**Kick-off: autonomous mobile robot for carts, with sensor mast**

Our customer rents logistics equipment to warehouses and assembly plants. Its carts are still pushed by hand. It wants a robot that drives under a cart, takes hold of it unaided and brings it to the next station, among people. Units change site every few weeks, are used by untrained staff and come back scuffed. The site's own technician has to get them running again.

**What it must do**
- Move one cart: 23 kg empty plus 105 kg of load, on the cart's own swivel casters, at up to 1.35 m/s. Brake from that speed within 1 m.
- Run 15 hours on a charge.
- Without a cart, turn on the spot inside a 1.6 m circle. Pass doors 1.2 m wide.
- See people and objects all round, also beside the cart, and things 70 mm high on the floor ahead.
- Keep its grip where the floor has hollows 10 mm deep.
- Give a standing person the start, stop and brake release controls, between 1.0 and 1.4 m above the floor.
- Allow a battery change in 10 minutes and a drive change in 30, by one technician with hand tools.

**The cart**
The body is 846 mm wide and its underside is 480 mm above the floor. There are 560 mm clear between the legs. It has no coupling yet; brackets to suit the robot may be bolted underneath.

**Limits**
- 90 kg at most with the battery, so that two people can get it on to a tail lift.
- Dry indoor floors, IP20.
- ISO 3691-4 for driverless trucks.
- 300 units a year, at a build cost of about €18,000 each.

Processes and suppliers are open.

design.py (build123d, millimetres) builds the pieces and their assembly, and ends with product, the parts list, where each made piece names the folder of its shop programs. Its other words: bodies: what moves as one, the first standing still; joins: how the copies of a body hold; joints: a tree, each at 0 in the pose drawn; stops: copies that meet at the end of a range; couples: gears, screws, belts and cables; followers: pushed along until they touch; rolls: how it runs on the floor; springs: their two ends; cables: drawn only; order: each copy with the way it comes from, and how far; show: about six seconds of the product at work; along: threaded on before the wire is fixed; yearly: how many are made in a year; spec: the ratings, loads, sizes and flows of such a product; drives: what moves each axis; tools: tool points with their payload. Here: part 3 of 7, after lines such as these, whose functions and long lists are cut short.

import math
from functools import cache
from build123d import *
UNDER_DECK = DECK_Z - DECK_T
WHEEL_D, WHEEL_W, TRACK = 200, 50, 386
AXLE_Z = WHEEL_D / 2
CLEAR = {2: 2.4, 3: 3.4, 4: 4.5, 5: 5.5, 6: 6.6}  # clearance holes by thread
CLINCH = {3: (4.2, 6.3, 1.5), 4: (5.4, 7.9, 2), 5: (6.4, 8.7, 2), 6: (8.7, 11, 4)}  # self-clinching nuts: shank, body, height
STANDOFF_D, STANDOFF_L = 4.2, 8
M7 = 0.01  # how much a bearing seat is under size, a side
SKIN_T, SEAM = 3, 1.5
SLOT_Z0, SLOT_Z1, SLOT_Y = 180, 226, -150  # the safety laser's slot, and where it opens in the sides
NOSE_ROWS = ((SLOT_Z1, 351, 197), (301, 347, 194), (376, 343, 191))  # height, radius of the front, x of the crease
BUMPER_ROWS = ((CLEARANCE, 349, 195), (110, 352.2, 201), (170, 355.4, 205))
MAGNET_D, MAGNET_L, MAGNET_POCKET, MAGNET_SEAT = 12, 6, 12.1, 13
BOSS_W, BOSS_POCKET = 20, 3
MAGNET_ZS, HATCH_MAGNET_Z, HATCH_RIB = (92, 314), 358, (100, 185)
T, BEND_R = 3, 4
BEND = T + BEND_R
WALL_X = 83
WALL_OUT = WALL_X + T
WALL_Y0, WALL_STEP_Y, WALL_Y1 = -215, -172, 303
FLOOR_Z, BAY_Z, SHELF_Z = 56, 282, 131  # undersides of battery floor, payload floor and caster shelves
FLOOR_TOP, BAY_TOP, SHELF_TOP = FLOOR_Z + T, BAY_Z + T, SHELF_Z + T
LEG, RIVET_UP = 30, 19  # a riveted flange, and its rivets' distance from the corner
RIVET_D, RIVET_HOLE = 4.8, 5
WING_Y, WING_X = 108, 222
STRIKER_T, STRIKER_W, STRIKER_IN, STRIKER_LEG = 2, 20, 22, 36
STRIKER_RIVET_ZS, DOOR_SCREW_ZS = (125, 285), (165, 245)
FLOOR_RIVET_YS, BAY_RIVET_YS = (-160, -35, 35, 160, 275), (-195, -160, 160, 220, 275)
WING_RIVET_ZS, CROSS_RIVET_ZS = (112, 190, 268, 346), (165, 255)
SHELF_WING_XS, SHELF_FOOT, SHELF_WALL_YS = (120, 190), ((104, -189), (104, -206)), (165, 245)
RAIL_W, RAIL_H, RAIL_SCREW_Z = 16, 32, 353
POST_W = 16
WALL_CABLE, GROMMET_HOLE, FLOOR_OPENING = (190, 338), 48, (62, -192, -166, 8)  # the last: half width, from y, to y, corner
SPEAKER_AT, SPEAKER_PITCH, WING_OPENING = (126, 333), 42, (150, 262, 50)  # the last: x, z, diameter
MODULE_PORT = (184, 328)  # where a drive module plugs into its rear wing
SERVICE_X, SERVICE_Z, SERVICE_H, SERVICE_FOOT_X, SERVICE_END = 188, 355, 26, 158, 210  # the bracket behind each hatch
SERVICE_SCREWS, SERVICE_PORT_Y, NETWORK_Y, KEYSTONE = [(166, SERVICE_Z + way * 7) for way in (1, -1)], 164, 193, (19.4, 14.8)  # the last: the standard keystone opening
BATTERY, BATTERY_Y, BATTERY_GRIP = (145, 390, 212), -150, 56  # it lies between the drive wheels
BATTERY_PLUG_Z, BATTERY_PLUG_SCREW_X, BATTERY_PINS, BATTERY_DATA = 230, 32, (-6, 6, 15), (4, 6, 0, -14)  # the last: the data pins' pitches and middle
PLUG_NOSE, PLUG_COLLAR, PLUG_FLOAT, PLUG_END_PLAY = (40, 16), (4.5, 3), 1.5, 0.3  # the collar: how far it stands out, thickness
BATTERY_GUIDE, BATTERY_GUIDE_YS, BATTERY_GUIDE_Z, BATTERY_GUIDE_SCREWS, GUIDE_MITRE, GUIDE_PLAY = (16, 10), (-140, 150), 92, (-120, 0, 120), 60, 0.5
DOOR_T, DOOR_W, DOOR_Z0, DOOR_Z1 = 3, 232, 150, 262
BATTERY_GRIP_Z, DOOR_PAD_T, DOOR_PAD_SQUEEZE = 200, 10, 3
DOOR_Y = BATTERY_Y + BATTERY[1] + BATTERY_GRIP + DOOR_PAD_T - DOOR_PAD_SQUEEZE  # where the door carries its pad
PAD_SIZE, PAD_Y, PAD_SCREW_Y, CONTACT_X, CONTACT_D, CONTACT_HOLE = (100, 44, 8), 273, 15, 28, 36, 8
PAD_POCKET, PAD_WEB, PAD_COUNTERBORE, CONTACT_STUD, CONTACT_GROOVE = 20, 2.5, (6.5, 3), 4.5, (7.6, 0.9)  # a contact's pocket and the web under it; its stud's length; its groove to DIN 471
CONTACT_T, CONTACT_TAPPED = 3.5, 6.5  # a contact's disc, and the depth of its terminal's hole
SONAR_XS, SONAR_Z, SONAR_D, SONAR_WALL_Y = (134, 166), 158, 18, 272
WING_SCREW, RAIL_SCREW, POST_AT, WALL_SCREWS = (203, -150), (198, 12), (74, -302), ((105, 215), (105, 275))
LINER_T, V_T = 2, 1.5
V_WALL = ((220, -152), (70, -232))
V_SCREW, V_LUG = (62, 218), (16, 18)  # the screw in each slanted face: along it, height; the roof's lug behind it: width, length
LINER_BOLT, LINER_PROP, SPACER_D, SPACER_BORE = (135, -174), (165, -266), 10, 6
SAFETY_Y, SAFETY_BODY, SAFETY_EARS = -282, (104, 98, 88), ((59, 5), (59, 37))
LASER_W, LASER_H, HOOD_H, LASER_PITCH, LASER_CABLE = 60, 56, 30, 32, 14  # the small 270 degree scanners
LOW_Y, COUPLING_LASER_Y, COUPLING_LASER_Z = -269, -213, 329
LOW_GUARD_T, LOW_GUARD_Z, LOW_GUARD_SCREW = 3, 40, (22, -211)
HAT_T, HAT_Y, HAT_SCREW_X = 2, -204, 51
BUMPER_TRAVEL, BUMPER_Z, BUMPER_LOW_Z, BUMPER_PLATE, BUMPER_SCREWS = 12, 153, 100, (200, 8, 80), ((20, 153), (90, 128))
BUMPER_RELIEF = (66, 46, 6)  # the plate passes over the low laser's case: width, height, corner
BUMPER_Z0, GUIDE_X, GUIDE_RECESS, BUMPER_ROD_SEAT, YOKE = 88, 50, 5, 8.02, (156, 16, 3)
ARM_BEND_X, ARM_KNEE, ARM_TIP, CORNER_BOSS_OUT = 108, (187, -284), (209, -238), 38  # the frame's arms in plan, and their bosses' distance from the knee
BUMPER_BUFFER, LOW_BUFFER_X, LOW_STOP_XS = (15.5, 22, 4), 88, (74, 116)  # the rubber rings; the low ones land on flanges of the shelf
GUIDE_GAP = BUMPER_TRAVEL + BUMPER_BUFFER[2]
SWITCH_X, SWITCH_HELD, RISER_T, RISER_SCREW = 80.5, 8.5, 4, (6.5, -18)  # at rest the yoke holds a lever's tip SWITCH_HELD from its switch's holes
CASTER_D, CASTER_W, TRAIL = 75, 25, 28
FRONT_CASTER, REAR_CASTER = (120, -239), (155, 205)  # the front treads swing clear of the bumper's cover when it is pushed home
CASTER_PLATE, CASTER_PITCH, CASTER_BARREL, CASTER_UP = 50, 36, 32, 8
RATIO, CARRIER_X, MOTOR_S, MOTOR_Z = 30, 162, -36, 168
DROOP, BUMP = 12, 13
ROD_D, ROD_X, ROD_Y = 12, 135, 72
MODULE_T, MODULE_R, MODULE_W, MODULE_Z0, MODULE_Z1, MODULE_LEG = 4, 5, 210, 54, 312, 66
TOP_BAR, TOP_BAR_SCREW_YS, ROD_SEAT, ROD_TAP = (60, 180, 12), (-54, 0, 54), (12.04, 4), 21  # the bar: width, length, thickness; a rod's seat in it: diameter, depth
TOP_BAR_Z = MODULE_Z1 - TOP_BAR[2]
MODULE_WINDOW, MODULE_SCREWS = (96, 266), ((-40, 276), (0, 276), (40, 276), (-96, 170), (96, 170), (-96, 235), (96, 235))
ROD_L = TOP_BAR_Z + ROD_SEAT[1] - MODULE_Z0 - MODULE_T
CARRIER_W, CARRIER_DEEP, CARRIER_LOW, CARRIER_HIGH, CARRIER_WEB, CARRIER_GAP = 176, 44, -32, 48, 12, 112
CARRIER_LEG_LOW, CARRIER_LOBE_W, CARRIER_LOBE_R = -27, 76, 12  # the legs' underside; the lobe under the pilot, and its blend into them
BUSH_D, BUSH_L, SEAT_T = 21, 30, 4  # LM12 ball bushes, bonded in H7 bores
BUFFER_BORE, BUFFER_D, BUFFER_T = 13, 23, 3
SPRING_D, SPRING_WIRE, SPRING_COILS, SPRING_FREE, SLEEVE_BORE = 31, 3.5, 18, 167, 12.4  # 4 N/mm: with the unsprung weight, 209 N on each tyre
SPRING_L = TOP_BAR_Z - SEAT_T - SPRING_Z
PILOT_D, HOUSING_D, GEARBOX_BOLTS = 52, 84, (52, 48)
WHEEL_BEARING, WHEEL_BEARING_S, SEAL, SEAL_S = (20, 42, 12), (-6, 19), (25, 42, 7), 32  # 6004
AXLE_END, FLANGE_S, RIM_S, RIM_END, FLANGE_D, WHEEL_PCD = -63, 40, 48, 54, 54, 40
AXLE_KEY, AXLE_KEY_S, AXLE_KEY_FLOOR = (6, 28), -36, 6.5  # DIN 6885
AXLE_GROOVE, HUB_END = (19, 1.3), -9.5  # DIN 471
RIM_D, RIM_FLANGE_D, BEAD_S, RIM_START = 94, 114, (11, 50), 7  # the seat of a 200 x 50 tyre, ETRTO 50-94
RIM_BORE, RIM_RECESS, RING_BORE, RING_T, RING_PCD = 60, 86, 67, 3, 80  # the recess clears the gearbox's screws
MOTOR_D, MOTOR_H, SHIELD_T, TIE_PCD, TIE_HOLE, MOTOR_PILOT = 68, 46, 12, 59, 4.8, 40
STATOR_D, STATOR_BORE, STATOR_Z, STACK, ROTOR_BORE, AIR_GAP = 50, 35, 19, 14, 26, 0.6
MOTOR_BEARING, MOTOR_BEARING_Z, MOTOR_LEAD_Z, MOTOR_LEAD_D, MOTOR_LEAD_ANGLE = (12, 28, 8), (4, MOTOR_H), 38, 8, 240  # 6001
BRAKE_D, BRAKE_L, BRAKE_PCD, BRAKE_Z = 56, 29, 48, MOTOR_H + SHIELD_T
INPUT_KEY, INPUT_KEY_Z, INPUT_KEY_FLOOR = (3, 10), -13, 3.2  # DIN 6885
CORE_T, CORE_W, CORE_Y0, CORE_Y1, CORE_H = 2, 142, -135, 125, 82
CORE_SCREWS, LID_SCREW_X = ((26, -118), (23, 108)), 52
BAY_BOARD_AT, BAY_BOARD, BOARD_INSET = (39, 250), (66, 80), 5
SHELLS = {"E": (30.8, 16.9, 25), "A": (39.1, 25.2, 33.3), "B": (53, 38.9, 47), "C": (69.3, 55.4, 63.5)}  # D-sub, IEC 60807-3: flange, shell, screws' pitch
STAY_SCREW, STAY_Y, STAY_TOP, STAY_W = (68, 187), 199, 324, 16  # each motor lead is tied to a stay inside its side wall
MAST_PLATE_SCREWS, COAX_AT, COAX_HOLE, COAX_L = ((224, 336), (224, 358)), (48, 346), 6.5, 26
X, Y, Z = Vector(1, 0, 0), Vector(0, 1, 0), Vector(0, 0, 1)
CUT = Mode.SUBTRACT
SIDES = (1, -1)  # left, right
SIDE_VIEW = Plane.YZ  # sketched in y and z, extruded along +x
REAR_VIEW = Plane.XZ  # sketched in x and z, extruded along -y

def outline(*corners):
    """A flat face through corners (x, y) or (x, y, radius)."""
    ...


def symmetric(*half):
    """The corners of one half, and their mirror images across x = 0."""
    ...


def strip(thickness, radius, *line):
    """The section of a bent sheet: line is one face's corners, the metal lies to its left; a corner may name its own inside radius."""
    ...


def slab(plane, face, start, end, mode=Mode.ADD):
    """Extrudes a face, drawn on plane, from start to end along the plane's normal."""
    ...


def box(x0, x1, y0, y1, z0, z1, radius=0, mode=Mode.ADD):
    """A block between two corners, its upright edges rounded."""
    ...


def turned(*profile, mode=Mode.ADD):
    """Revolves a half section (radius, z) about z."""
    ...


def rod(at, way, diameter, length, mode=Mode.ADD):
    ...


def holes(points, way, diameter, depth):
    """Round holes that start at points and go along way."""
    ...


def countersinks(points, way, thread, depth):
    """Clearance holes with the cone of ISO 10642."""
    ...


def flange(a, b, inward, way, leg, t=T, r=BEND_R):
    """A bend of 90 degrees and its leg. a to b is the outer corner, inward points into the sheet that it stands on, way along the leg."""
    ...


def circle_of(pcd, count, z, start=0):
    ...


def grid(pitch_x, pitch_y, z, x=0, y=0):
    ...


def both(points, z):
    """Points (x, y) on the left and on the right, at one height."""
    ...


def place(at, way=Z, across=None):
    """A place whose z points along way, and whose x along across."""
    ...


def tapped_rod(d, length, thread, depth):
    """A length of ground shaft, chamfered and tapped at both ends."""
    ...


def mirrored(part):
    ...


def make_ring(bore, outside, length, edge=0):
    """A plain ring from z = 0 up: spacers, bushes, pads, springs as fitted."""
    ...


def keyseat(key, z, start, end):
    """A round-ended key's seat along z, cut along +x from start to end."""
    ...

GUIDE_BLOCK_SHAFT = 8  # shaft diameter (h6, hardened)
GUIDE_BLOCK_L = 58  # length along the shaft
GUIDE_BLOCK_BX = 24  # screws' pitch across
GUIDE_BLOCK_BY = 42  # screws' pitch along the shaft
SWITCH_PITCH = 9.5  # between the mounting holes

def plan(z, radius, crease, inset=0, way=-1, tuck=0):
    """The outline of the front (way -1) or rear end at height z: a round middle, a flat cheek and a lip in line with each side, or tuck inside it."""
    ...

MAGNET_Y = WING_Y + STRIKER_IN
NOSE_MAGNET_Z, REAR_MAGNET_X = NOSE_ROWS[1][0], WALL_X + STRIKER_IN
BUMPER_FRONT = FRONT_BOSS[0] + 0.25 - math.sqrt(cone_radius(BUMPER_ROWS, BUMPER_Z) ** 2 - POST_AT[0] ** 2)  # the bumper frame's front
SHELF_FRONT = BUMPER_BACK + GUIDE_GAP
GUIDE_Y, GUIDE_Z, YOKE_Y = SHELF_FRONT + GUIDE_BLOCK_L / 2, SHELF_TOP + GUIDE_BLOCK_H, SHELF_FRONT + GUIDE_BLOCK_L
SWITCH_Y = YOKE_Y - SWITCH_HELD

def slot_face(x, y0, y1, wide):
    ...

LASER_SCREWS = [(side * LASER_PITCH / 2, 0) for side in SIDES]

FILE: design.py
# ---------------------------------------------------------------- chassis

WALL_RIVETS = ([(y, FLOOR_Z + RIVET_UP) for y in FLOOR_RIVET_YS], [(y, BAY_Z + RIVET_UP) for y in BAY_RIVET_YS], [(BATTERY_Y - RIVET_UP, z) for z in CROSS_RIVET_ZS],
               [(way * (WING_Y + RIVET_UP), z) for way in SIDES for z in WING_RIVET_ZS], [(y, SHELF_Z + RIVET_UP) for y in SHELF_WALL_YS])  # floor, payload floor, cross wall, wings, rear shelf
STRIKER_Z0, STRIKER_Z1 = 78, UNDER_DECK - BEND


def striker_holes(at, way):
    """Magnet seats and rivet holes in a flange that carries a striker; at is (x, y) on its outer face."""
    holes([(*at, z) for z in (*MAGNET_ZS, HATCH_MAGNET_Z)], way, MAGNET_SEAT, T)
    holes([(*at, z) for z in STRIKER_RIVET_ZS], way, RIVET_HOLE, T)


def port_holes(shell, where, thick, screw=3.2):
    """The cut-out and screw holes for a D-sub socket, in a sheet that lies behind where."""
    (_, long, pitch), port = SHELLS[shell], Plane(where)
    slab(port, outline(*symmetric((long / 2 + 0.8, -5, 2), (long / 2 + 0.8, 5, 2))), -thick, 0, CUT)
    holes([port.from_local_coords(p) for p in both([(pitch / 2, 0)], 0)], -port.z_dir, screw, thick)


@cache
def make_left_wall():
    top, rear, step = UNDER_DECK - BEND, WALL_Y1 - BEND, SHELF_TOP + BEND
    with BuildPart() as wall:
        slab(SIDE_VIEW, outline((WALL_STEP_Y, FLOOR_Z), (rear, FLOOR_Z), (rear, top), (WALL_Y0, top), (WALL_Y0, step), (WALL_STEP_Y, step, 2)), WALL_X, WALL_OUT)
        flange((WALL_X, WALL_Y0, UNDER_DECK), (WALL_X, rear - 4, UNDER_DECK), -Z, X, STRIKER_LEG)
        flange((WALL_X, WALL_Y1, STRIKER_Z0), (WALL_X, WALL_Y1, STRIKER_Z1), -Y, X, STRIKER_LEG)
        flange((WALL_X, WALL_Y0, SHELF_TOP), (WALL_X, WALL_STEP_Y - 8, SHELF_TOP), Z, X, LEG + 2)
        holes([(WALL_X, y, z) for row in WALL_RIVETS for y, z in row], X, RIVET_HOLE, T)
        holes([(WALL_X, y, z) for y, z in MODULE_SCREWS], X, CLINCH[6][0], T)
        holes([(WALL_X, *WALL_CABLE)], X, GROMMET_HOLE, T)
        holes([(WALL_X, y, BATTERY_GUIDE_Z) for y in BATTERY_GUIDE_SCREWS] + [(WALL_X, *p) for p in MAST_PLATE_SCREWS], X, CLEAR[4], T)
        holes([(*p, SHELF_TOP) for p in SHELF_FOOT], Z, RIVET_HOLE, T)
        holes([(*p, UNDER_DECK) for p in WALL_SCREWS], -Z, CLINCH[5][0], T)
        striker_holes((REAR_MAGNET_X, WALL_Y1), -Y)
        holes([(REAR_MAGNET_X, WALL_Y1, z) for z in DOOR_SCREW_ZS], -Y, CLEAR[4], T)
    return wall.part


@cache
def make_right_wall():
    return mirrored(make_left_wall())


@cache
def make_wing():
    """A wall of the wheel wells, rear left and front right."""
    with BuildPart() as wing:
        box(WALL_OUT + BEND, WING_X - BEND, WING_Y, WING_Y + T, FLOOR_Z + 6, UNDER_DECK - BEND)
        flange((WALL_OUT, WING_Y, 98), (WALL_OUT, WING_Y, UNDER_DECK - 11), X, Y, LEG + 2)
        flange((WING_X, WING_Y, STRIKER_Z0), (WING_X, WING_Y, STRIKER_Z1), -X, Y, STRIKER_LEG)
        flange((WALL_X + STRIKER_LEG + 4, WING_Y, UNDER_DECK), (WING_X - BEND - 1, WING_Y, UNDER_DECK), -Z, Y, 54)
        holes([(WALL_OUT, WING_Y + RIVET_UP, z) for z in WING_RIVET_ZS], X, RIVET_HOLE, T)
        holes([(x, WING_Y, SHELF_Z + RIVET_UP) for x in SHELF_WING_XS], Y, RIVET_HOLE, T)
        holes([(WING_SCREW[0], -WING_SCREW[1], UNDER_DECK)], -Z, CLINCH[5][0], T)
        holes([(RAIL_SCREW[0], WING_Y, RAIL_SCREW_Z)], Y, CLEAR[5], T)
        holes([(SPEAKER_AT[0], WING_Y, SPEAKER_AT[1])], Y, GROMMET_HOLE, T)  # for a speaker in front, for the cables behind
        holes([(x, WING_Y, z) for x, z, _ in grid(SPEAKER_PITCH, SPEAKER_PITCH, 0, *SPEAKER_AT)], Y, 3, T)
        holes([(WING_OPENING[0], WING_Y, WING_OPENING[1])], Y, WING_OPENING[2], T)
        port_holes("B", place((MODULE_PORT[0], WING_Y, MODULE_PORT[1]), -Y, X), T, 3)
        holes([(x, WING_Y, z) for x, z in SERVICE_SCREWS], Y, 3, T)
        striker_holes((WING_X, MAGNET_Y), -X)
    return wing.part


@cache
def make_counter_wing():
    """The other hand of the wing, rear right and front left."""
    return mirrored(make_wing())


SERVICE_PORT, NETWORK_PORT = (place((SERVICE_X, y, SERVICE_Z), X, Y) for y in (SERVICE_PORT_Y, NETWORK_Y))


@cache
def make_service_bracket():
    """Holds the sockets behind a hatch: joystick and network on the left; turned over, the user stop on the right."""
    back = WING_Y + T
    with BuildPart() as bracket:
        slab(Plane.XY, strip(CORE_T, 2, (SERVICE_FOOT_X, back), (SERVICE_X, back), (SERVICE_X, SERVICE_END)), SERVICE_Z - SERVICE_H / 2, SERVICE_Z + SERVICE_H / 2)
        holes([(x, back, z) for x, z in SERVICE_SCREWS], Y, CLEAR[3], CORE_T)
        port_holes("E", SERVICE_PORT, CORE_T)
        slab(Plane(NETWORK_PORT), outline(*symmetric((KEYSTONE[0] / 2, -KEYSTONE[1] / 2), (KEYSTONE[0] / 2, KEYSTONE[1] / 2))), -CORE_T, 0, CUT)
    return bracket.part


@cache
def make_network_socket():
    """A keystone jack; it snaps into its panel, which lies from z = -2 to 0, from behind."""
    x, y = (size / 2 - 0.05 for size in KEYSTONE)
    with BuildPart() as jack:
        box(-x, x, -y, y, -CORE_T, 1.5)
        box(-x - 1.5, x + 1.5, -y - 1, y + 1, -28, -CORE_T, 1)
        slab(REAR_VIEW, outline(*symmetric((x + 0.6, 0), (x, 1.5))), -4, 4)
        box(-4.2, 4.2, -5.9, 5.9, -13, 1.5, mode=CUT)
    return jack.part


@cache
def make_striker():
    """The steel strip behind a flange to which a cover's magnets cling."""
    with BuildPart() as striker:
        box(-STRIKER_W / 2, STRIKER_W / 2, STRIKER_Z0 + 2, STRIKER_Z1 - 2, 0, STRIKER_T, 2)
        holes([(0, z, 0) for z in STRIKER_RIVET_ZS], Z, RIVET_HOLE, STRIKER_T)
        holes([(0, z, 0) for z in DOOR_SCREW_ZS], Z, CLINCH[4][0], STRIKER_T)
    return striker.part


def channel(z, y0, y1, rivets):
    """A floor between the side walls, its edges bent up."""
    box(BEND - WALL_X, WALL_X - BEND, y0, y1, z, z + T)
    for side in SIDES:
        flange((side * WALL_X, y0, z), (side * WALL_X, y1, z), -side * X, Z, LEG)
    holes([(-WALL_X, *p) for p in rivets], X, RIVET_HOLE, 2 * WALL_X)


@cache
def make_battery_floor():
    with BuildPart() as floor:
        channel(FLOOR_Z, WALL_STEP_Y, WALL_Y1 - BEND, WALL_RIVETS[0])
        holes([(0, PAD_Y + way * PAD_SCREW_Y, FLOOR_Z) for way in SIDES], Z, 3, T)
        for side in SIDES:
            box(*sorted((side * (CONTACT_X - 10), side * (WALL_X - 14))), PAD_Y - 10, PAD_Y + 10, FLOOR_Z, FLOOR_TOP, 10, CUT)  # for a contact's terminal and lead
    return floor.part


@cache
def make_battery_guide():
    """Runs in a groove of the battery, leads it onto its plug and holds it down; its back lies on x = 0, its rear end is mitred."""
    (thick, high), (y0, y1) = BATTERY_GUIDE, BATTERY_GUIDE_YS
    with BuildPart() as guide:
        slab(Plane.XY, outline((0, y0), (0, y1), (-thick, y1 - thick * math.tan(math.radians(GUIDE_MITRE))), (-thick, y0)), -high / 2, high / 2)
        holes([(0, y, 0) for y in BATTERY_GUIDE_SCREWS], -X, 4, 10)
    return guide.part


BAY_NUTS = both(CORE_SCREWS + ((HAT_SCREW_X, HAT_Y), STAY_SCREW), BAY_Z)
BAY_BOARD_HOLES = grid(BAY_BOARD[0] - 2 * BOARD_INSET, BAY_BOARD[1] - 2 * BOARD_INSET, 0)
BAY_STANDOFFS = [(side * BAY_BOARD_AT[0] + x, BAY_BOARD_AT[1] + y, BAY_Z) for side in SIDES for x, y, _ in BAY_BOARD_HOLES]


def floor_opening(grow, z0, z1, mode=Mode.ADD):
    """The way for the cables that come up from battery, bumper and low laser."""
    half, y0, y1, corner = FLOOR_OPENING
    box(-half - grow, half + grow, y0 - grow, y1 + grow, z0, z1, corner + grow, mode)


@cache
def make_payload_floor():
    with BuildPart() as floor:
        channel(BAY_Z, WALL_Y0, WALL_Y1 - BEND, WALL_RIVETS[1])
        holes(BAY_NUTS, Z, CLINCH[4][0], T)
        holes(BAY_STANDOFFS, Z, STANDOFF_D, T)
        floor_opening(0, BAY_Z, BAY_TOP, CUT)
    return floor.part


@cache
def make_floor_edging():
    """A rubber U-section round the opening, 1 thick."""
    with BuildPart() as edging:
        floor_opening(0, BAY_Z, BAY_TOP)
        for z in (BAY_Z - 1, BAY_TOP):
            floor_opening(2.5, z, z + 1)
        floor_opening(-1, BAY_Z - 1, BAY_TOP + 1, CUT)
    return edging.part


def plug_nose(grow):
    """The section of the battery plug's nose, grown all round."""
    x, y = (size / 2 + grow for size in PLUG_NOSE)
    return outline(*symmetric((x, -y, 3), (x, y, 3)))


@cache
def make_cross_wall():
    z0, z1 = SHELF_TOP + 11, BAY_Z - 6
    with BuildPart() as wall:
        box(BEND - WALL_X, WALL_X - BEND, BATTERY_Y - T, BATTERY_Y, z0, z1)
        for side in SIDES:
            flange((side * WALL_X, BATTERY_Y, z0), (side * WALL_X, BATTERY_Y, z1), -side * X, -Y, LEG)
        holes([(-WALL_X, *p) for p in WALL_RIVETS[2]], X, RIVET_HOLE, 2 * WALL_X)
        slab(REAR_VIEW, Pos(0, BATTERY_PLUG_Z) * plug_nose(PLUG_FLOAT), -BATTERY_Y, T - BATTERY_Y, CUT)
        countersinks([(side * BATTERY_PLUG_SCREW_X, BATTERY_Y, BATTERY_PLUG_Z) for side in SIDES], -Y, 4, T)
    return wall.part


def caster_holes(x, y):
    holes([(x, y, SHELF_Z)], Z, CASTER_BARREL + 0.5, T)
    holes(grid(CASTER_PITCH, CASTER_PITCH, SHELF_Z, x, y), Z, CLEAR[5], T)


SWITCH_HOLES = both([(SWITCH_PITCH / 2, 0)], 0)
RISER_SCREWS = [(SWITCH_X + way * RISER_SCREW[0], SWITCH_Y + RISER_SCREW[1]) for way in SIDES]
GUIDE_THREADS = grid(GUIDE_BLOCK_BX, GUIDE_BLOCK_BY, 0)
GUIDE_SCREWS = [(side * GUIDE_X + x, GUIDE_Y + y, SHELF_Z) for side in SIDES for x, y, _ in GUIDE_THREADS]

@cache
def make_front_shelf():
    """Carries the front casters and the bumper. Its slanted edges back the bumper's arms, 2 beyond their travel."""
    rear, inner, front, relief = -WING_Y - T, WALL_OUT + BEND, SHELF_FRONT + BEND, LOW_STOP_XS[0] - 4
    with BuildPart() as shelf:
        slab(Plane.XY, outline(*symmetric((inner, WALL_STEP_Y - 4, 3), (inner, rear - BEND), (212, rear - BEND), (212, -211, 10), (185, -267, 10), (148, front, 10), (relief, front, 2), (relief, SHELF_FRONT, 2))), SHELF_Z, SHELF_TOP)
        for side in SIDES:
            flange(*((side * x, SHELF_FRONT, SHELF_TOP) for x in LOW_STOP_XS), Y, -Z, SHELF_TOP - BUMPER_Z0)
            flange((side * (inner + 6), rear, SHELF_Z), (side * 208, rear, SHELF_Z), -Y, Z, LEG)
            caster_holes(side * FRONT_CASTER[0], FRONT_CASTER[1])
            holes([(side * x, rear, SHELF_Z + RIVET_UP) for x in SHELF_WING_XS], -Y, RIVET_HOLE, T)
        holes(both(SHELF_FOOT, SHELF_Z), Z, RIVET_HOLE, T)
        holes(both((LINER_BOLT, LINER_PROP), SHELF_Z), Z, CLINCH[5][0], T)
        holes(both([LOW_GUARD_SCREW], SHELF_Z) + GUIDE_SCREWS, Z, CLEAR[4], T)
        holes([(x, LOW_Y, SHELF_Z) for x, _ in LASER_SCREWS], Z, CLEAR[3], T)
        holes([(0, LOW_Y, SHELF_Z)], Z, LASER_CABLE, T)
        holes(both(RISER_SCREWS, SHELF_Z), Z, 3, T)
    return shelf.part


@cache
def make_left_rear_shelf():
    front = WING_Y + T
    with BuildPart() as shelf:
        slab(Plane.XY, outline((WALL_OUT + BEND, front + BEND), (212, front + BEND), (212, 226, 10), (186, SONAR_WALL_Y - BEND), (WALL_OUT + BEND, SONAR_WALL_Y - BEND)), SHELF_Z, SHELF_TOP)
        flange((WALL_OUT + BEND + 6, front, SHELF_Z), (208, front, SHELF_Z), Y, Z, LEG)
        flange((WALL_OUT, WING_Y + 40, SHELF_Z), (WALL_OUT, SONAR_WALL_Y - BEND - 3, SHELF_Z), X, Z, LEG)
        flange((112, SONAR_WALL_Y, SHELF_Z), (184, SONAR_WALL_Y, SHELF_Z), -Y, Z, 46)
        caster_holes(*REAR_CASTER)
        holes([(x, front, SHELF_Z + RIVET_UP) for x in SHELF_WING_XS], Y, RIVET_HOLE, T)
        holes([(WALL_OUT, *p) for p in WALL_RIVETS[4]], X, RIVET_HOLE, T)
        holes([(x, SONAR_WALL_Y, SONAR_Z) for x in SONAR_XS], -Y, SONAR_D + 0.3, T)
    return shelf.part


@cache
def make_right_rear_shelf():
    return mirrored(make_left_rear_shelf())


@cache
def make_side_rail():
    with BuildPart() as rail:
        box(-RAIL_W / 2, RAIL_W / 2, -WING_Y, WING_Y, -RAIL_H, 0)
        for way in SIDES:
            holes([(0, way * WING_Y, RAIL_SCREW_Z - UNDER_DECK)], -way * Y, 5, 17)
        holes([(0, RAIL_SCREW[1], 0)], -Z, 5, 14)
    return rail.part


ROOF_TOP, SLOT_FLOOR_TOP = SLOT_Z1 + LINER_T, SLOT_Z0 + LINER_T
POST_L = UNDER_DECK - ROOF_TOP


@cache
def make_nose_post():
    with BuildPart() as post:
        box(-POST_W / 2, POST_W / 2, -POST_W / 2, POST_W / 2, 0, POST_L)
        holes([(0, 0, 0)], Z, 5, 12)
        holes([(0, 0, POST_L)], -Z, 5, 14)
        holes([(0, -POST_W / 2, NOSE_MAGNET_Z - ROOF_TOP)], Y, MAGNET_SEAT, MAGNET_L - BOSS_POCKET)
    return post.part


@cache
def make_battery_door():
    """Lies flat on the walls' flanges and presses a pad on the battery's grip."""
    with BuildPart() as door:
        box(-DOOR_W / 2, DOOR_W / 2, DOOR_Y, DOOR_Y + DOOR_T, DOOR_Z0, DOOR_Z1)
        holes([(side * REAR_MAGNET_X, WALL_Y1, z) for side in SIDES for z in DOOR_SCREW_ZS], Y, CLEAR[4], DOOR_T)
        slab(REAR_VIEW, outline(*symmetric((35, 232, 9), (35, 250, 9))), -DOOR_Y - DOOR_T, -DOOR_Y, CUT)
    return door.part


@cache
def make_battery():
    """Its grooves are closed at the grip's end, so that it goes in one way only."""
    wide, long, high = BATTERY
    grip, plug, guide, half = long + BATTERY_GRIP, BATTERY_PLUG_Z - FLOOR_TOP, BATTERY_GUIDE_Z - FLOOR_TOP, BATTERY_GUIDE[1] / 2 + GUIDE_PLAY
    with BuildPart() as battery:
        slab(REAR_VIEW, outline(*symmetric((wide / 2, 0, 5), (wide / 2, high, 5))), -long, 0)
        box(-55, 55, long - 10, grip, BATTERY_GRIP_Z - FLOOR_TOP - 10, BATTERY_GRIP_Z - FLOOR_TOP + 10, 8)
        box(-42, 42, long, grip - 14, 0, high, 5, CUT)
        for side in SIDES:
            box(*sorted((side * (WALL_X - BATTERY_GUIDE[0] - GUIDE_PLAY), side * wide)), 0, BATTERY_GUIDE_YS[1] - BATTERY_Y - 10, guide - half, guide + half, mode=CUT)
        slab(REAR_VIEW, Pos(0, plug) * plug_nose(0.2), -14, 0, CUT)
        holes([(x, 14, plug) for x in BATTERY_PINS], Y, 4, 11)
        holes([(x, 14, plug + y) for x, y, _ in grid(*BATTERY_DATA)], Y, 1.5, 8)
    return battery.part


@cache
def make_battery_plug():
    """The insert that the battery slides onto; its collar floats between the cross wall, at z = 0, and its frame."""
    with BuildPart() as plug:
        slab(Plane.XY, plug_nose(0), -15, 12)
        chamfer(plug.faces().sort_by(Axis.Z)[0].edges(), 2)
        slab(Plane.XY, plug_nose(PLUG_COLLAR[0]), 0, PLUG_COLLAR[1])
        holes([(x, 0, -15) for x in BATTERY_PINS], Z, 4, 27)
        holes([(x, y, -15) for x, y, _ in grid(*BATTERY_DATA)], Z, 1.5, 27)
    return plug.part


@cache
def make_battery_plug_frame():
    with BuildPart() as frame:
        box(-38, 38, -17, 17, 0, 7, 3)
        slab(Plane.XY, plug_nose(PLUG_FLOAT), 0, 7, CUT)
        slab(Plane.XY, plug_nose(PLUG_COLLAR[0] + PLUG_FLOAT), 0, PLUG_COLLAR[1] + PLUG_END_PLAY, CUT)
        holes(both([(BATTERY_PLUG_SCREW_X, 0)], 0), Z, 4, 7)
    return frame.part


@cache
def make_battery_pin(d, reach):
    with BuildPart() as pin:
        turned((0, -reach), (d / 2, -reach, 0.375 * d), (d / 2, 16), (0, 16))
    return pin.part


@cache
def make_door_pad():
    with BuildPart() as pad:
        box(-45, 45, -12, 12, 0, DOOR_PAD_T, 3)
    return pad.part


def pad_pocket(side):
    """Open to the pad's end, for a contact's circlip, terminal and lead."""
    r = PAD_POCKET / 2
    return outline((side * (CONTACT_X - r), -r, r), (side * PAD_SIZE[0], -r), (side * PAD_SIZE[0], r), (side * (CONTACT_X - r), r, r))


@cache
def make_charge_pad():
    wide, long, thick = PAD_SIZE
    screws = [(0, way * PAD_SCREW_Y, 0) for way in SIDES]
    with BuildPart() as pad:
        box(-wide / 2, wide / 2, -long / 2, long / 2, 0, thick, 6)
        for side in SIDES:
            slab(Plane.XY, pad_pocket(side), PAD_WEB, thick, CUT)
        holes(both([(CONTACT_X, 0)], 0), Z, CONTACT_HOLE, thick)
        holes(screws, Z, CLEAR[3], thick)
        holes(screws, Z, *PAD_COUNTERBORE)
    return pad.part


@cache
def make_charge_contact(grooved=True):
    """Pressed into the pad from below and kept by a circlip. Its stud stands 2 proud of the web, so that the terminal is clamped on brass alone."""
    stud, top, (root, wide) = CONTACT_HOLE / 2 + 0.04, CONTACT_STUD, CONTACT_GROOVE
    with BuildPart() as contact:
        turned((0, -CONTACT_T), (CONTACT_D / 2 - 2, -CONTACT_T), (CONTACT_D / 2, 2 - CONTACT_T), (CONTACT_D / 2, 0), (stud, 0), (stud, top - 0.3), (stud - 0.3, top),
               (2, top), (2, top - CONTACT_TAPPED), (0, top - CONTACT_TAPPED))
        if grooved:
            turned((root / 2, PAD_WEB), (stud, PAD_WEB), (stud, PAD_WEB + wide), (root / 2, PAD_WEB + wide), mode=CUT)
    return contact.part


@cache
def make_speaker():
    with BuildPart() as speaker:
        box(-26, 26, -26, 26, 0, 2, 5)
        turned((0, -28), (17, -28), (17, -15), (14, -15), (23, 0), (0, 0))
        turned((0, -6), (7, -8), (22, 2), (0, 2), mode=CUT)
        holes(grid(SPEAKER_PITCH, SPEAKER_PITCH, 0), Z, CLEAR[3], 2)
    return speaker.part


@cache
def make_sonar():
    with BuildPart() as sonar:
        turned((0, -26), (SONAR_D / 2, -26), (SONAR_D / 2, 0), (11, 0), (11, 3), (SONAR_D / 2, 3), (SONAR_D / 2, 22), (7, 22), (7, 21), (0, 21))
    return sonar.part


# ---------------------------------------------------------------- scan slot, front lasers and bumper

V_LINE = ((-V_WALL[0][0], V_WALL[0][1]), (-V_WALL[1][0], V_WALL[1][1]), V_WALL[1], V_WALL[0])
TAB_W = 16


def v_tabs(wide, thick):
    """The slot wall's tabs in plan, one on each of its three faces."""
    faces = []
    for a, b in zip(V_LINE, V_LINE[1:]):
        a, b = Vector(a), Vector(b)
        faces.append(Plane((a + b) / 2, x_dir=b - a) * outline(*symmetric((wide / 2, (V_T - thick) / 2), (wide / 2, (V_T + thick) / 2))))
    return faces


def v_screw(side):
    """The place of the screw in a slanted face of the slot's wall, its y up."""
    start, end = (Vector(side * x, y, V_SCREW[1]) for x, y in V_WALL)
    along = (end - start).normalized()
    out = side * Z.cross(along)
    return Plane(start + along * V_SCREW[0], x_dir=Z.cross(out), z_dir=out)


def liner(z, row, inset):
    """What the slot's floor and roof share: their outline, the wall's tab slots and the long screws' holes."""
    slab(Plane.XY, plan(*row, inset), z, z + LINER_T)
    box(-WING_X, WING_X, -400, -WING_Y - STRIKER_LEG - 2, z, z + LINER_T, mode=Mode.INTERSECT)
    box(-WALL_OUT - BEND, WALL_OUT + BEND, WALL_Y0 - 2, 0, z, z + LINER_T, 3, CUT)
    for tab in v_tabs(TAB_W + 0.4, V_T + 0.5):
        slab(Plane.XY, tab, z, z + LINER_T, CUT)
    holes(both([LINER_BOLT], z), Z, CLEAR[5], LINER_T)


@cache
def make_slot_floor():
    with BuildPart() as floor:
        liner(SLOT_Z0, BUMPER_ROWS[-1], 13)
        holes(both([LINER_PROP], SLOT_Z0), Z, CLEAR[5], LINER_T)
    return floor.part


SAFETY_SCREWS = [(side * x, SAFETY_Y + y, ROOF_TOP) for side in SIDES for x, y in SAFETY_EARS]


@cache
def make_slot_roof():
    with BuildPart() as roof:
        liner(SLOT_Z1, NOSE_ROWS[0], SKIN_T + 2)
        holes([(0, SAFETY_Y, SLOT_Z1)], Z, 88, LINER_T)
        holes(SAFETY_SCREWS, -Z, CLEAR[4], LINER_T)
        holes(both([POST_AT], SLOT_Z1), Z, CLEAR[5], LINER_T)
        for screw in map(v_screw, SIDES):  # a lug is cut free and bent down behind the wall
            half, leg, top, back = V_LUG[0] / 2, V_LUG[1], ROOF_TOP - V_SCREW[1], -V_T - LINER_T
            slab(screw, outline(*symmetric((half + LINER_T, top - LINER_T), (half + LINER_T, top))), back - leg, back + 2 * LINER_T, CUT)
            flange(*(screw.from_local_coords((x, top, back)) for x in (-half, half)), screw.z_dir, -Z, leg, LINER_T, LINER_T)
            holes([screw.from_local_coords((0, 0, back))], screw.z_dir, CLINCH[5][0], LINER_T)
    return roof.part


@cache
def make_slot_wall():
    with BuildPart() as wall:
        slab(Plane.XY, strip(V_T, 2, *V_LINE), SLOT_FLOOR_TOP, SLOT_Z1)
        for tab in v_tabs(TAB_W, V_T):
            slab(Plane.XY, tab, SLOT_Z0, ROOF_TOP)
        for screw in map(v_screw, SIDES):
            half, top = V_LUG[0] / 2 + 1, SLOT_Z1 - V_SCREW[1]
            slab(screw, outline(*symmetric((half, top - LINER_T), (half, top))), -V_T, 0, CUT)  # clears the bend of the roof's lug
            holes([screw.origin], -screw.z_dir, CLEAR[5], V_T)
    return wall.part


@cache
def make_safety_laser():
    """The safety scanner's case; it stands on the slot's roof with its window hanging down."""
    wide, deep, high = SAFETY_BODY
    with BuildPart() as laser:
        slab(Plane.XY, outline(*symmetric((wide / 2, deep / 2, 4), (wide / 2, -deep / 2, 30))), 0, high)
        box(-65, 65, SAFETY_EARS[0][1] - 7, SAFETY_EARS[1][1] + 7, 0, 6, 4)
        holes(both(SAFETY_EARS, 0), Z, 4, 6)
    return laser.part


@cache
def make_safety_window():
    with BuildPart() as window:
        turned((0, 0), (0, -44), (42, -44, 1.5), (42, -40), (33, -6), (33, 0))
    return window.part


@cache
def make_low_guard():
    back = LOW_Y + LASER_W / 2 + 3
    with BuildPart() as guard:
        slab(SIDE_VIEW, strip(LOW_GUARD_T, 3, (LOW_Y - 52, LOW_GUARD_Z + 10), (LOW_Y - 38, LOW_GUARD_Z), (back + 2, LOW_GUARD_Z), (back + 2, SHELF_Z - LOW_GUARD_T), (back + 35, SHELF_Z - LOW_GUARD_T)), -38, 38)
        for side in SIDES:
            slab(Plane.XY, outline((side * 38, LOW_Y - 10), (side * 22, LOW_Y - 32), (side * 22, LOW_Y - 60), (side * 40, LOW_Y - 60), (side * 40, LOW_Y - 10)), LOW_GUARD_Z, LOW_GUARD_Z + 20, CUT)
        holes(both([LOW_GUARD_SCREW], SHELF_Z), -Z, CLEAR[4], LOW_GUARD_T)
    return guard.part


@cache
def make_laser_stand():
    """Holds the coupling laser up through the deck"""
    with BuildPart() as stand:
        slab(REAR_VIEW, strip(HAT_T, 2, (-60, BAY_TOP), (-36, BAY_TOP), (-36, COUPLING_LASER_Z - HAT_T), (36, COUPLING_LASER_Z - HAT_T), (36, BAY_TOP), (60, BAY_TOP)), -HAT_Y - 9, 12 - COUPLING_LASER_Y)
        holes(both([(HAT_SCREW_X, HAT_Y)], BAY_TOP), Z, CLEAR[4], HAT_T)
        holes([(x, COUPLING_LASER_Y, COUPLING_LASER_Z) for x, _ in LASER_SCREWS], -Z, CLEAR[3], HAT_T)
        holes([(0, COUPLING_LASER_Y, COUPLING_LASER_Z)], -Z, LASER_CABLE, HAT_T)
    return stand.part


FRAME_SCREWS = [(side * x, BUMPER_FRONT, z) for side in SIDES for x, z in BUMPER_SCREWS]


@cache
def make_bumper_frame():
    """Carries the bumper cover on eight magnets; its arms reach round behind the cover's corners"""
    with BuildPart() as frame:
        slab(Plane.XY, strip(T, BEND_R, *reversed(symmetric(ARM_TIP, ARM_KNEE, (ARM_BEND_X, BUMPER_FRONT)))), BUMPER_Z0, BUMPER_Z0 + BUMPER_PLATE[2])
        holes(FRAME_SCREWS + both([(GUIDE_X, BUMPER_FRONT)], GUIDE_Z), Y, CLEAR[5], T)
        holes([p for z in (BUMPER_Z, BUMPER_LOW_Z) for p in both([(POST_AT[0], BUMPER_FRONT)], z)], Y, MAGNET_SEAT, T)
    return frame.part


def bumper_relief():
    wide, high, corner = BUMPER_RELIEF
    return outline(*symmetric((wide / 2, -2 * corner, corner), (wide / 2, high, corner)))


@cache
def make_bumper_plate():
    """Backs the frame, and holds both rods square and at their pitch in reamed seats; its front lies on z = 0, its lower edge on y = 0"""
    long, thick, high = BUMPER_PLATE
    with BuildPart() as plate:
        box(-long / 2, long / 2, 0, high, -thick, 0)
        slab(Plane.XY, bumper_relief(), -thick, 0, CUT)
        holes(both([(GUIDE_X, GUIDE_Z - BUMPER_Z0)], 0), -Z, BUMPER_ROD_SEAT, thick)
        holes([(x, z - BUMPER_Z0, 0) for x, _, z in FRAME_SCREWS], -Z, 5, thick)
    return plate.part


BUMPER_ROD_L = BUMPER_PLATE[1] + GUIDE_GAP + GUIDE_BLOCK_L


@cache
def make_bumper_rod():
    """Runs in a housed ball bush"""
    return tapped_rod(GUIDE_BLOCK_SHAFT, BUMPER_ROD_L, 5, 14)


def make_bumper_buffer():
    return make_ring(*BUMPER_BUFFER)


@cache
def make_bumper_yoke():
    """Joins the rods' rear ends. At rest it lies on the guide blocks and holds the switches closed; any touch lets them open"""
    long, high, thick = YOKE
    with BuildPart() as yoke:
        box(-long / 2, long / 2, -high / 2, high / 2, 0, thick, 1)
        holes(both([(GUIDE_X, 0)], 0), Z, CLEAR[5], thick)
    return yoke.part


@cache
def make_switch_riser():
    """Carries two switches; its slots let them be set to the yoke"""
    x, y = RISER_SCREW
    with BuildPart() as riser:
        box(-x - 6, x + 6, y - 8, 5, 0, RISER_T, 2)
        holes(SWITCH_HOLES, Z, 2, RISER_T)
        for side in SIDES:
            slab(Plane.XY, slot_face(side * x, y - 3.5, y + 3.5, CLEAR[3]), 0, RISER_T, CUT)
    return riser.part


# ---------------------------------------------------------------- spring-loaded caster, bought; it stands on z = 0 and trails toward +x

COLLAR_Z, CASTER_TOP, SWIVEL_Z = SHELF_Z, 174, 92


@cache
def make_caster_housing():
    r = CASTER_BARREL / 2
    with BuildPart() as housing:
        box(-CASTER_PLATE / 2, CASTER_PLATE / 2, -CASTER_PLATE / 2, CASTER_PLATE / 2, SHELF_Z - 6, SHELF_Z, 5)
        turned((0, 107), (r, 107), (r, CASTER_TOP, 2), (0, CASTER_TOP))
        turned((0, 107), (10.1, 107), (10.1, COLLAR_Z), (13, COLLAR_Z), (13, CASTER_TOP - 3), (0, CASTER_TOP - 3), mode=CUT)
        holes(grid(CASTER_PITCH, CASTER_PITCH, SHELF_Z), -Z, 5, 6)
    return housing.part


@cache
def make_caster_plunger():
    pin_top = CASTER_TOP - 3 - CASTER_UP
    with BuildPart() as plunger:
        turned((0, SWIVEL_Z - 5.4), (9, SWIVEL_Z - 5.4), (9, SWIVEL_Z - 3.2), (6, SWIVEL_Z - 3.2), (6, SWIVEL_Z + 0.1), (22, SWIVEL_Z + 0.1), (22, SWIVEL_Z + 6, 2.5), (10, SWIVEL_Z + 6),
               (10, COLLAR_Z), (12.8, COLLAR_Z), (12.8, COLLAR_Z + 4), (8, COLLAR_Z + 4), (8, pin_top), (0, pin_top))
    return plunger.part


@cache
def make_caster_fork():
    inner, axle = CASTER_W / 2 + 2, CASTER_D / 2
    with BuildPart() as fork:
        rod((0, 0, SWIVEL_Z - 3), Z, 44, 3)
        for way in SIDES:
            with BuildSketch(REAR_VIEW.offset(way * (inner + 1.25))):
                with Locations((0, SWIVEL_Z - 1.5)):
                    Rectangle(26, 3)
                with Locations((TRAIL, axle)):
                    Circle(9)
                make_hull()
            extrude(amount=1.25, both=True)
            rod((TRAIL, way * inner, axle), way * Y, 20, 3.5)
            slab(Plane((TRAIL, way * inner, axle), z_dir=way * Y), outline(*(p[:2] for p in circle_of(15, 6, 0))), 0, 7.5)  # the axle bolt's head and nut
            rod((TRAIL, way * inner, axle), way * Y, 8, 8.5)
        rod((TRAIL, -inner, axle), Y, 8, 2 * inner)
        holes([(0, 0, SWIVEL_Z)], -Z, 12.2, 3)
    return fork.part


@cache
def make_caster_hub():
    w = CASTER_W / 2
    with BuildPart() as hub:
        turned((4.05, -w - 1.8), (9, -w - 1.8), (9, 3 - w), (14, 3 - w), (16, -w), (18, -w), (18, w), (16, w), (14, w - 3), (9, w - 3), (9, w + 1.8), (4.05, w + 1.8))
    return hub.part


@cache
def make_caster_tread():
    w = CASTER_W / 2
    with BuildPart() as tread:
        turned((18, -w), (CASTER_D / 2, -w, 6), (CASTER_D / 2, w, 6), (18, w))
    return tread.part


# Pieces on the axle have z along it and y up; pieces of the motor stand on the gearbox's top.

TOP_BAR_SCREWS = [(WALL_OUT, y, TOP_BAR_Z + TOP_BAR[2] / 2) for y in TOP_BAR_SCREW_YS]


@cache
def make_module_plate():
    back, bend = WALL_OUT, MODULE_T + MODULE_R
    with BuildPart() as plate:
        box(back, back + MODULE_T, -MODULE_W / 2, MODULE_W / 2, MODULE_Z0 + bend, MODULE_Z1)
        flange((back, -MODULE_W / 2, MODULE_Z0), (back, MODULE_W / 2, MODULE_Z0), Z, X, MODULE_LEG, MODULE_T, MODULE_R)
        slab(SIDE_VIEW, outline(*symmetric((MODULE_WINDOW[0] / 2, 0), (MODULE_WINDOW[0] / 2, MODULE_WINDOW[1], 12))), back, back + MODULE_LEG, CUT)
        holes([(back, y, z) for y, z in MODULE_SCREWS], X, CLEAR[6], MODULE_T)
        holes([(back, way * (MODULE_W / 2 + 1), SHELF_Z + RIVET_UP) for way in SIDES], X, 16, MODULE_T)  # notches that pass the front shelf's rivets
        holes([(ROD_X, way * ROD_Y, MODULE_Z0) for way in SIDES], Z, CLEAR[6], MODULE_T)
        countersinks(TOP_BAR_SCREWS, X, 5, MODULE_T)
    return plate.part


@cache
def make_top_bar():
    """Seats both rods at the carrier's pitch; their long screws draw it down and load the springs."""
    (wide, long, thick), back = TOP_BAR, WALL_OUT + MODULE_T
    with BuildPart() as bar:
        box(back, back + wide, -long / 2, long / 2, 0, thick)
        holes([(ROD_X, way * ROD_Y, 0) for way in SIDES], Z, *ROD_SEAT)
        holes([(ROD_X, way * ROD_Y, 0) for way in SIDES], Z, CLEAR[6], thick)
        holes([(back, y, thick / 2) for y in TOP_BAR_SCREW_YS], X, 5, 16)
    return bar.part


@cache
def make_guide_rod():
    return tapped_rod(ROD_D, ROD_L, 6, ROD_TAP)


SLEEVE_L = SPRING_L - BUFFER_T - BUMP


@cache
def make_spring_guide():
    """Seats and guides a spring; its end stops the carrier's rise."""
    with BuildPart() as guide:
        turned((SLEEVE_BORE / 2, -SLEEVE_L), (10, -SLEEVE_L), (11, 1 - SLEEVE_L), (11, 0), (16, 0), (16, SEAT_T), (SLEEVE_BORE / 2, SEAT_T))
    return guide.part


ROD_S = ROD_X - CARRIER_X


@cache
def make_carrier():
    """Its legs land on the droop pads; the lobe between them goes down through the module plate's window."""
    w, gap, lobe, rise = CARRIER_W / 2, CARRIER_GAP / 2, CARRIER_LOBE_W / 2, CARRIER_LEG_LOW - CARRIER_LOW
    with BuildPart() as carrier:
        slab(REAR_VIEW, outline(*symmetric((w, 0), (w, -CARRIER_DEEP), (gap, -CARRIER_DEEP), (gap, -CARRIER_WEB))), -CARRIER_HIGH, -CARRIER_LOW)
        slab(Plane.XY, outline(*symmetric((lobe, CARRIER_LOW), (lobe + rise, CARRIER_LEG_LOW, CARRIER_LOBE_R), (w, CARRIER_LEG_LOW), (w, CARRIER_HIGH))), -CARRIER_DEEP, 0, Mode.INTERSECT)
        holes([(0, 0, 0)], -Z, PILOT_D, CARRIER_WEB)
        holes(grid(*GEARBOX_BOLTS, 0), -Z, CLEAR[5], CARRIER_WEB)
        holes([(way * ROD_Y, CARRIER_LEG_LOW, ROD_S) for way in SIDES], Y, BUSH_D, CARRIER_HIGH - CARRIER_LEG_LOW)
    return carrier.part


@cache
def make_bearing_housing():
    seat, pilot, end = WHEEL_BEARING[1] / 2 - M7, PILOT_D / 2 - 0.02, SEAL_S + SEAL[2]
    inner, outer = WHEEL_BEARING_S[0] + WHEEL_BEARING[2], WHEEL_BEARING_S[1]
    with BuildPart() as housing:
        turned((seat + 0.6, -8), (pilot - 0.6, -8), (pilot, -7.4), (pilot, 0), (HOUSING_D / 2, 0), (HOUSING_D / 2, 6), (27, 6), (27, end - 0.6), (26.4, end), (seat + 0.6, end), (seat, end - 0.6),
               (seat, outer), (18.5, outer), (18.5, inner), (seat, inner), (seat, -7.4))
        holes(grid(*GEARBOX_BOLTS, 0), Z, CLEAR[5], 6)
    return housing.part


@cache
def make_shaft_seal():
    a, b, w = SEAL[0] / 2, SEAL[1] / 2, SEAL[2]
    with BuildPart() as seal:
        turned((b, 0), (b, w), (a + 1, w), (a - 0.2, 2), (a + 1.2, 1), (a + 2.5, w - 1.5), (b - 1.5, w - 1.5), (b - 1.5, 0))
    return seal.part


AXLE_SEAT, GROOVE_S = WHEEL_BEARING[0] + 0.01, WHEEL_BEARING_S[0] - AXLE_GROOVE[1]


@cache
def make_axle(grooved=True):
    """A circlip keeps it in its bearings; the gearbox's hollow shaft floats on its key."""
    seat, hub, shoulder = AXLE_SEAT / 2, WHEEL_BEARING[0] / 2 - 0.02, WHEEL_BEARING_S[1] + WHEEL_BEARING[2]
    with BuildPart() as axle:
        turned((2, AXLE_END), (hub - 0.8, AXLE_END), (hub, AXLE_END + 0.8), (hub, HUB_END), (seat, HUB_END + 0.7), (seat, shoulder), (SEAL[0] / 2 - 0.5, shoulder), (SEAL[0] / 2, shoulder + 1.2),
               (SEAL[0] / 2, FLANGE_S), (FLANGE_D / 2, FLANGE_S), (FLANGE_D / 2, RIM_S), (hub, RIM_S), (hub, RIM_END - 0.8), (hub - 0.8, RIM_END), (0, RIM_END), (0, AXLE_END + 3.5))
        if grooved:
            add(Pos(0, 0, GROOVE_S) * make_ring(AXLE_GROOVE[0], AXLE_SEAT + 1, AXLE_GROOVE[1]), mode=CUT)
        keyseat(AXLE_KEY, AXLE_KEY_S, AXLE_KEY_FLOOR, 12)
        holes(circle_of(WHEEL_PCD, 4, FLANGE_S, 45), Z, 6, RIM_S - FLANGE_S)
    return axle.part


@cache
def make_rim():
    """The tyre goes on from outside, against the fixed flange; the bead ring sits on the boss and clamps it."""
    r, lip, bore, recess, boss = RIM_D / 2, RIM_FLANGE_D / 2, RIM_BORE / 2, RIM_RECESS / 2, RING_BORE / 2 - 0.2
    with BuildPart() as rim:
        turned((recess, RIM_START), (lip - 1, RIM_START), (lip, RIM_START + 1), (lip, BEAD_S[0]), (r, BEAD_S[0]), (r, BEAD_S[1] - 2), (r - 1.5, BEAD_S[1]), (boss, BEAD_S[1]), (boss, RIM_END - 0.6), (boss - 0.6, RIM_END),
               (10.02, RIM_END), (10.02, RIM_S + 0.6), (10.6, RIM_S), (bore, RIM_S), (bore, BEAD_S[0] + 3), (bore + 1, BEAD_S[0] + 2), (recess, BEAD_S[0] + 2))
        holes(circle_of(WHEEL_PCD, 4, RIM_S, 45), Z, CLEAR[6], RIM_END - RIM_S)
        holes(circle_of(RING_PCD, 6, BEAD_S[1]), -Z, 4, 10)
    return rim.part


@cache
def make_bead_ring():
    with BuildPart() as ring:
        turned((RING_BORE / 2, 0), (RIM_FLANGE_D / 2, 0), (RIM_FLANGE_D / 2, RING_T), (RING_BORE / 2, RING_T))
        holes(circle_of(RING_PCD, 6, 0), Z, CLEAR[4], RING_T)
    return ring.part


TYRE_S, TYRE_BORE = TRACK / 2 - CARRIER_X, RIM_D - 2  # the tyre is stretched over the rim


@cache
def make_tyre():
    r, s0, s1, wall = WHEEL_D / 2, TYRE_S - WHEEL_W / 2, TYRE_S + WHEEL_W / 2, RIM_FLANGE_D / 2 + 0.5
    with BuildPart() as tyre:
        turned((TYRE_BORE / 2, BEAD_S[0] - 0.4), (wall, BEAD_S[0] - 0.4), (wall + 8, s0, 6), (r, s0, 12), (r, s1, 12), (wall + 8, s1, 6), (wall, BEAD_S[1] + 0.4), (TYRE_BORE / 2, BEAD_S[1] + 0.4))
        for s in (TYRE_S - 7, TYRE_S + 7):
            turned((r - 2, s - 1), (r + 1, s - 1), (r + 1, s + 1), (r - 2, s + 1), mode=CUT)
        for s in (s0 + 5, s1 - 5):
            with Locations((0, 0, s)):
                with PolarLocations(r, 36, 5):
                    Box(11, 3, 18, mode=CUT)
    return tyre.part


GEARBOX_S, GEARBOX_HALF, GEARBOX_TOP = (AXLE_END - 0.5, -CARRIER_WEB), 42, MOTOR_Z - AXLE_Z
ON_GEARBOX = Plane((0, GEARBOX_TOP, MOTOR_S), x_dir=X, z_dir=Y)
TIE_SCREWS, MOTOR_LEAD_WAY = circle_of(TIE_PCD, 3, 0, 30), X.rotate(Axis.Z, MOTOR_LEAD_ANGLE)


@cache
def make_gearbox_case():
    with BuildPart() as case:
        box(-GEARBOX_HALF, GEARBOX_HALF, -GEARBOX_HALF, CARRIER_HIGH + 3, *GEARBOX_S, 12)
        rod((0, CARRIER_HIGH + 2, MOTOR_S), Y, MOTOR_D, GEARBOX_TOP - CARRIER_HIGH - 2)
        rod((0, 0, GEARBOX_S[1]), Z, PILOT_D - 0.04, 3)
        holes([(0, 0, -58)], Z, 76, 32)
        holes([(0, 0, GEARBOX_S[0])], Z, 27.1, 60)
        holes([ON_GEARBOX.origin], -Y, 18.1, 40)
        holes([ON_GEARBOX.origin - Y * 10.95], -Y, 24.4, 4.1)
        holes([ON_GEARBOX.origin], -Y, MOTOR_PILOT, 4)
        holes(grid(*GEARBOX_BOLTS, GEARBOX_S[1]), -Z, 5, 13)
        holes([ON_GEARBOX.from_local_coords(p) for p in TIE_SCREWS], -Y, 3, 10)
    return case.part


@cache
def make_gearbox_wheel():
    """The hypoid ring gear on its hollow shaft; its teeth aren't drawn."""
    with BuildPart() as wheel:
        turned((10, AXLE_END - 1), (13.5, AXLE_END - 1), (13.5, -57.9), (20, -57.9), (36, -53), (36, -43.3), (23, -42.3), (23, -47), (13.5, -47), (13.5, -30), (17, -30), (17, -26.1), (13.5, -26.1),
               (13.5, HUB_END), (10, HUB_END))
        box(0, 12.8, -AXLE_KEY[0] / 2, AXLE_KEY[0] / 2, AXLE_END - 1, HUB_END, mode=CUT)
    return wheel.part


@cache
def make_gearbox_pinion():
    with BuildPart() as pinion:
        turned((0, -45), (5.8, -45), (6.8, -32), (6.8, -30.5), (9, -30.5), (9, -15), (12, -15), (12, -11), (9, -11), (9, -4.5), (5, -4.5), (5, -23), (0, -23))
        box(0, 6.4, -INPUT_KEY[0] / 2, INPUT_KEY[0] / 2, -23, 0, mode=CUT)
    return pinion.part

@cache
def make_motor_housing():
    r, seat, pilot, stator = MOTOR_D / 2, MOTOR_BEARING[1] / 2 - M7, MOTOR_PILOT / 2 - 0.02, STATOR_D / 2 + 0.03
    floor = MOTOR_BEARING_Z[0] + MOTOR_BEARING[2]
    with BuildPart() as housing:
        turned((11.5, -3), (pilot - 0.5, -3), (pilot, -2.5), (pilot, 0), (r, 0), (r, MOTOR_H), (stator + 0.6, MOTOR_H), (stator, MOTOR_H - 0.6), (stator, STATOR_Z), (stator - 1.1, STATOR_Z), (stator - 1.1, floor),
               (seat + 0.5, floor), (seat, floor - 0.5), (seat, MOTOR_BEARING_Z[0]), (11.5, MOTOR_BEARING_Z[0]))
        holes(TIE_SCREWS, Z, TIE_HOLE, MOTOR_H)
        holes([MOTOR_LEAD_WAY * r + Z * MOTOR_LEAD_Z], -MOTOR_LEAD_WAY, MOTOR_LEAD_D, 12)
    return housing.part


BRAKE_SCREWS = circle_of(BRAKE_PCD, 3, 0, 90)
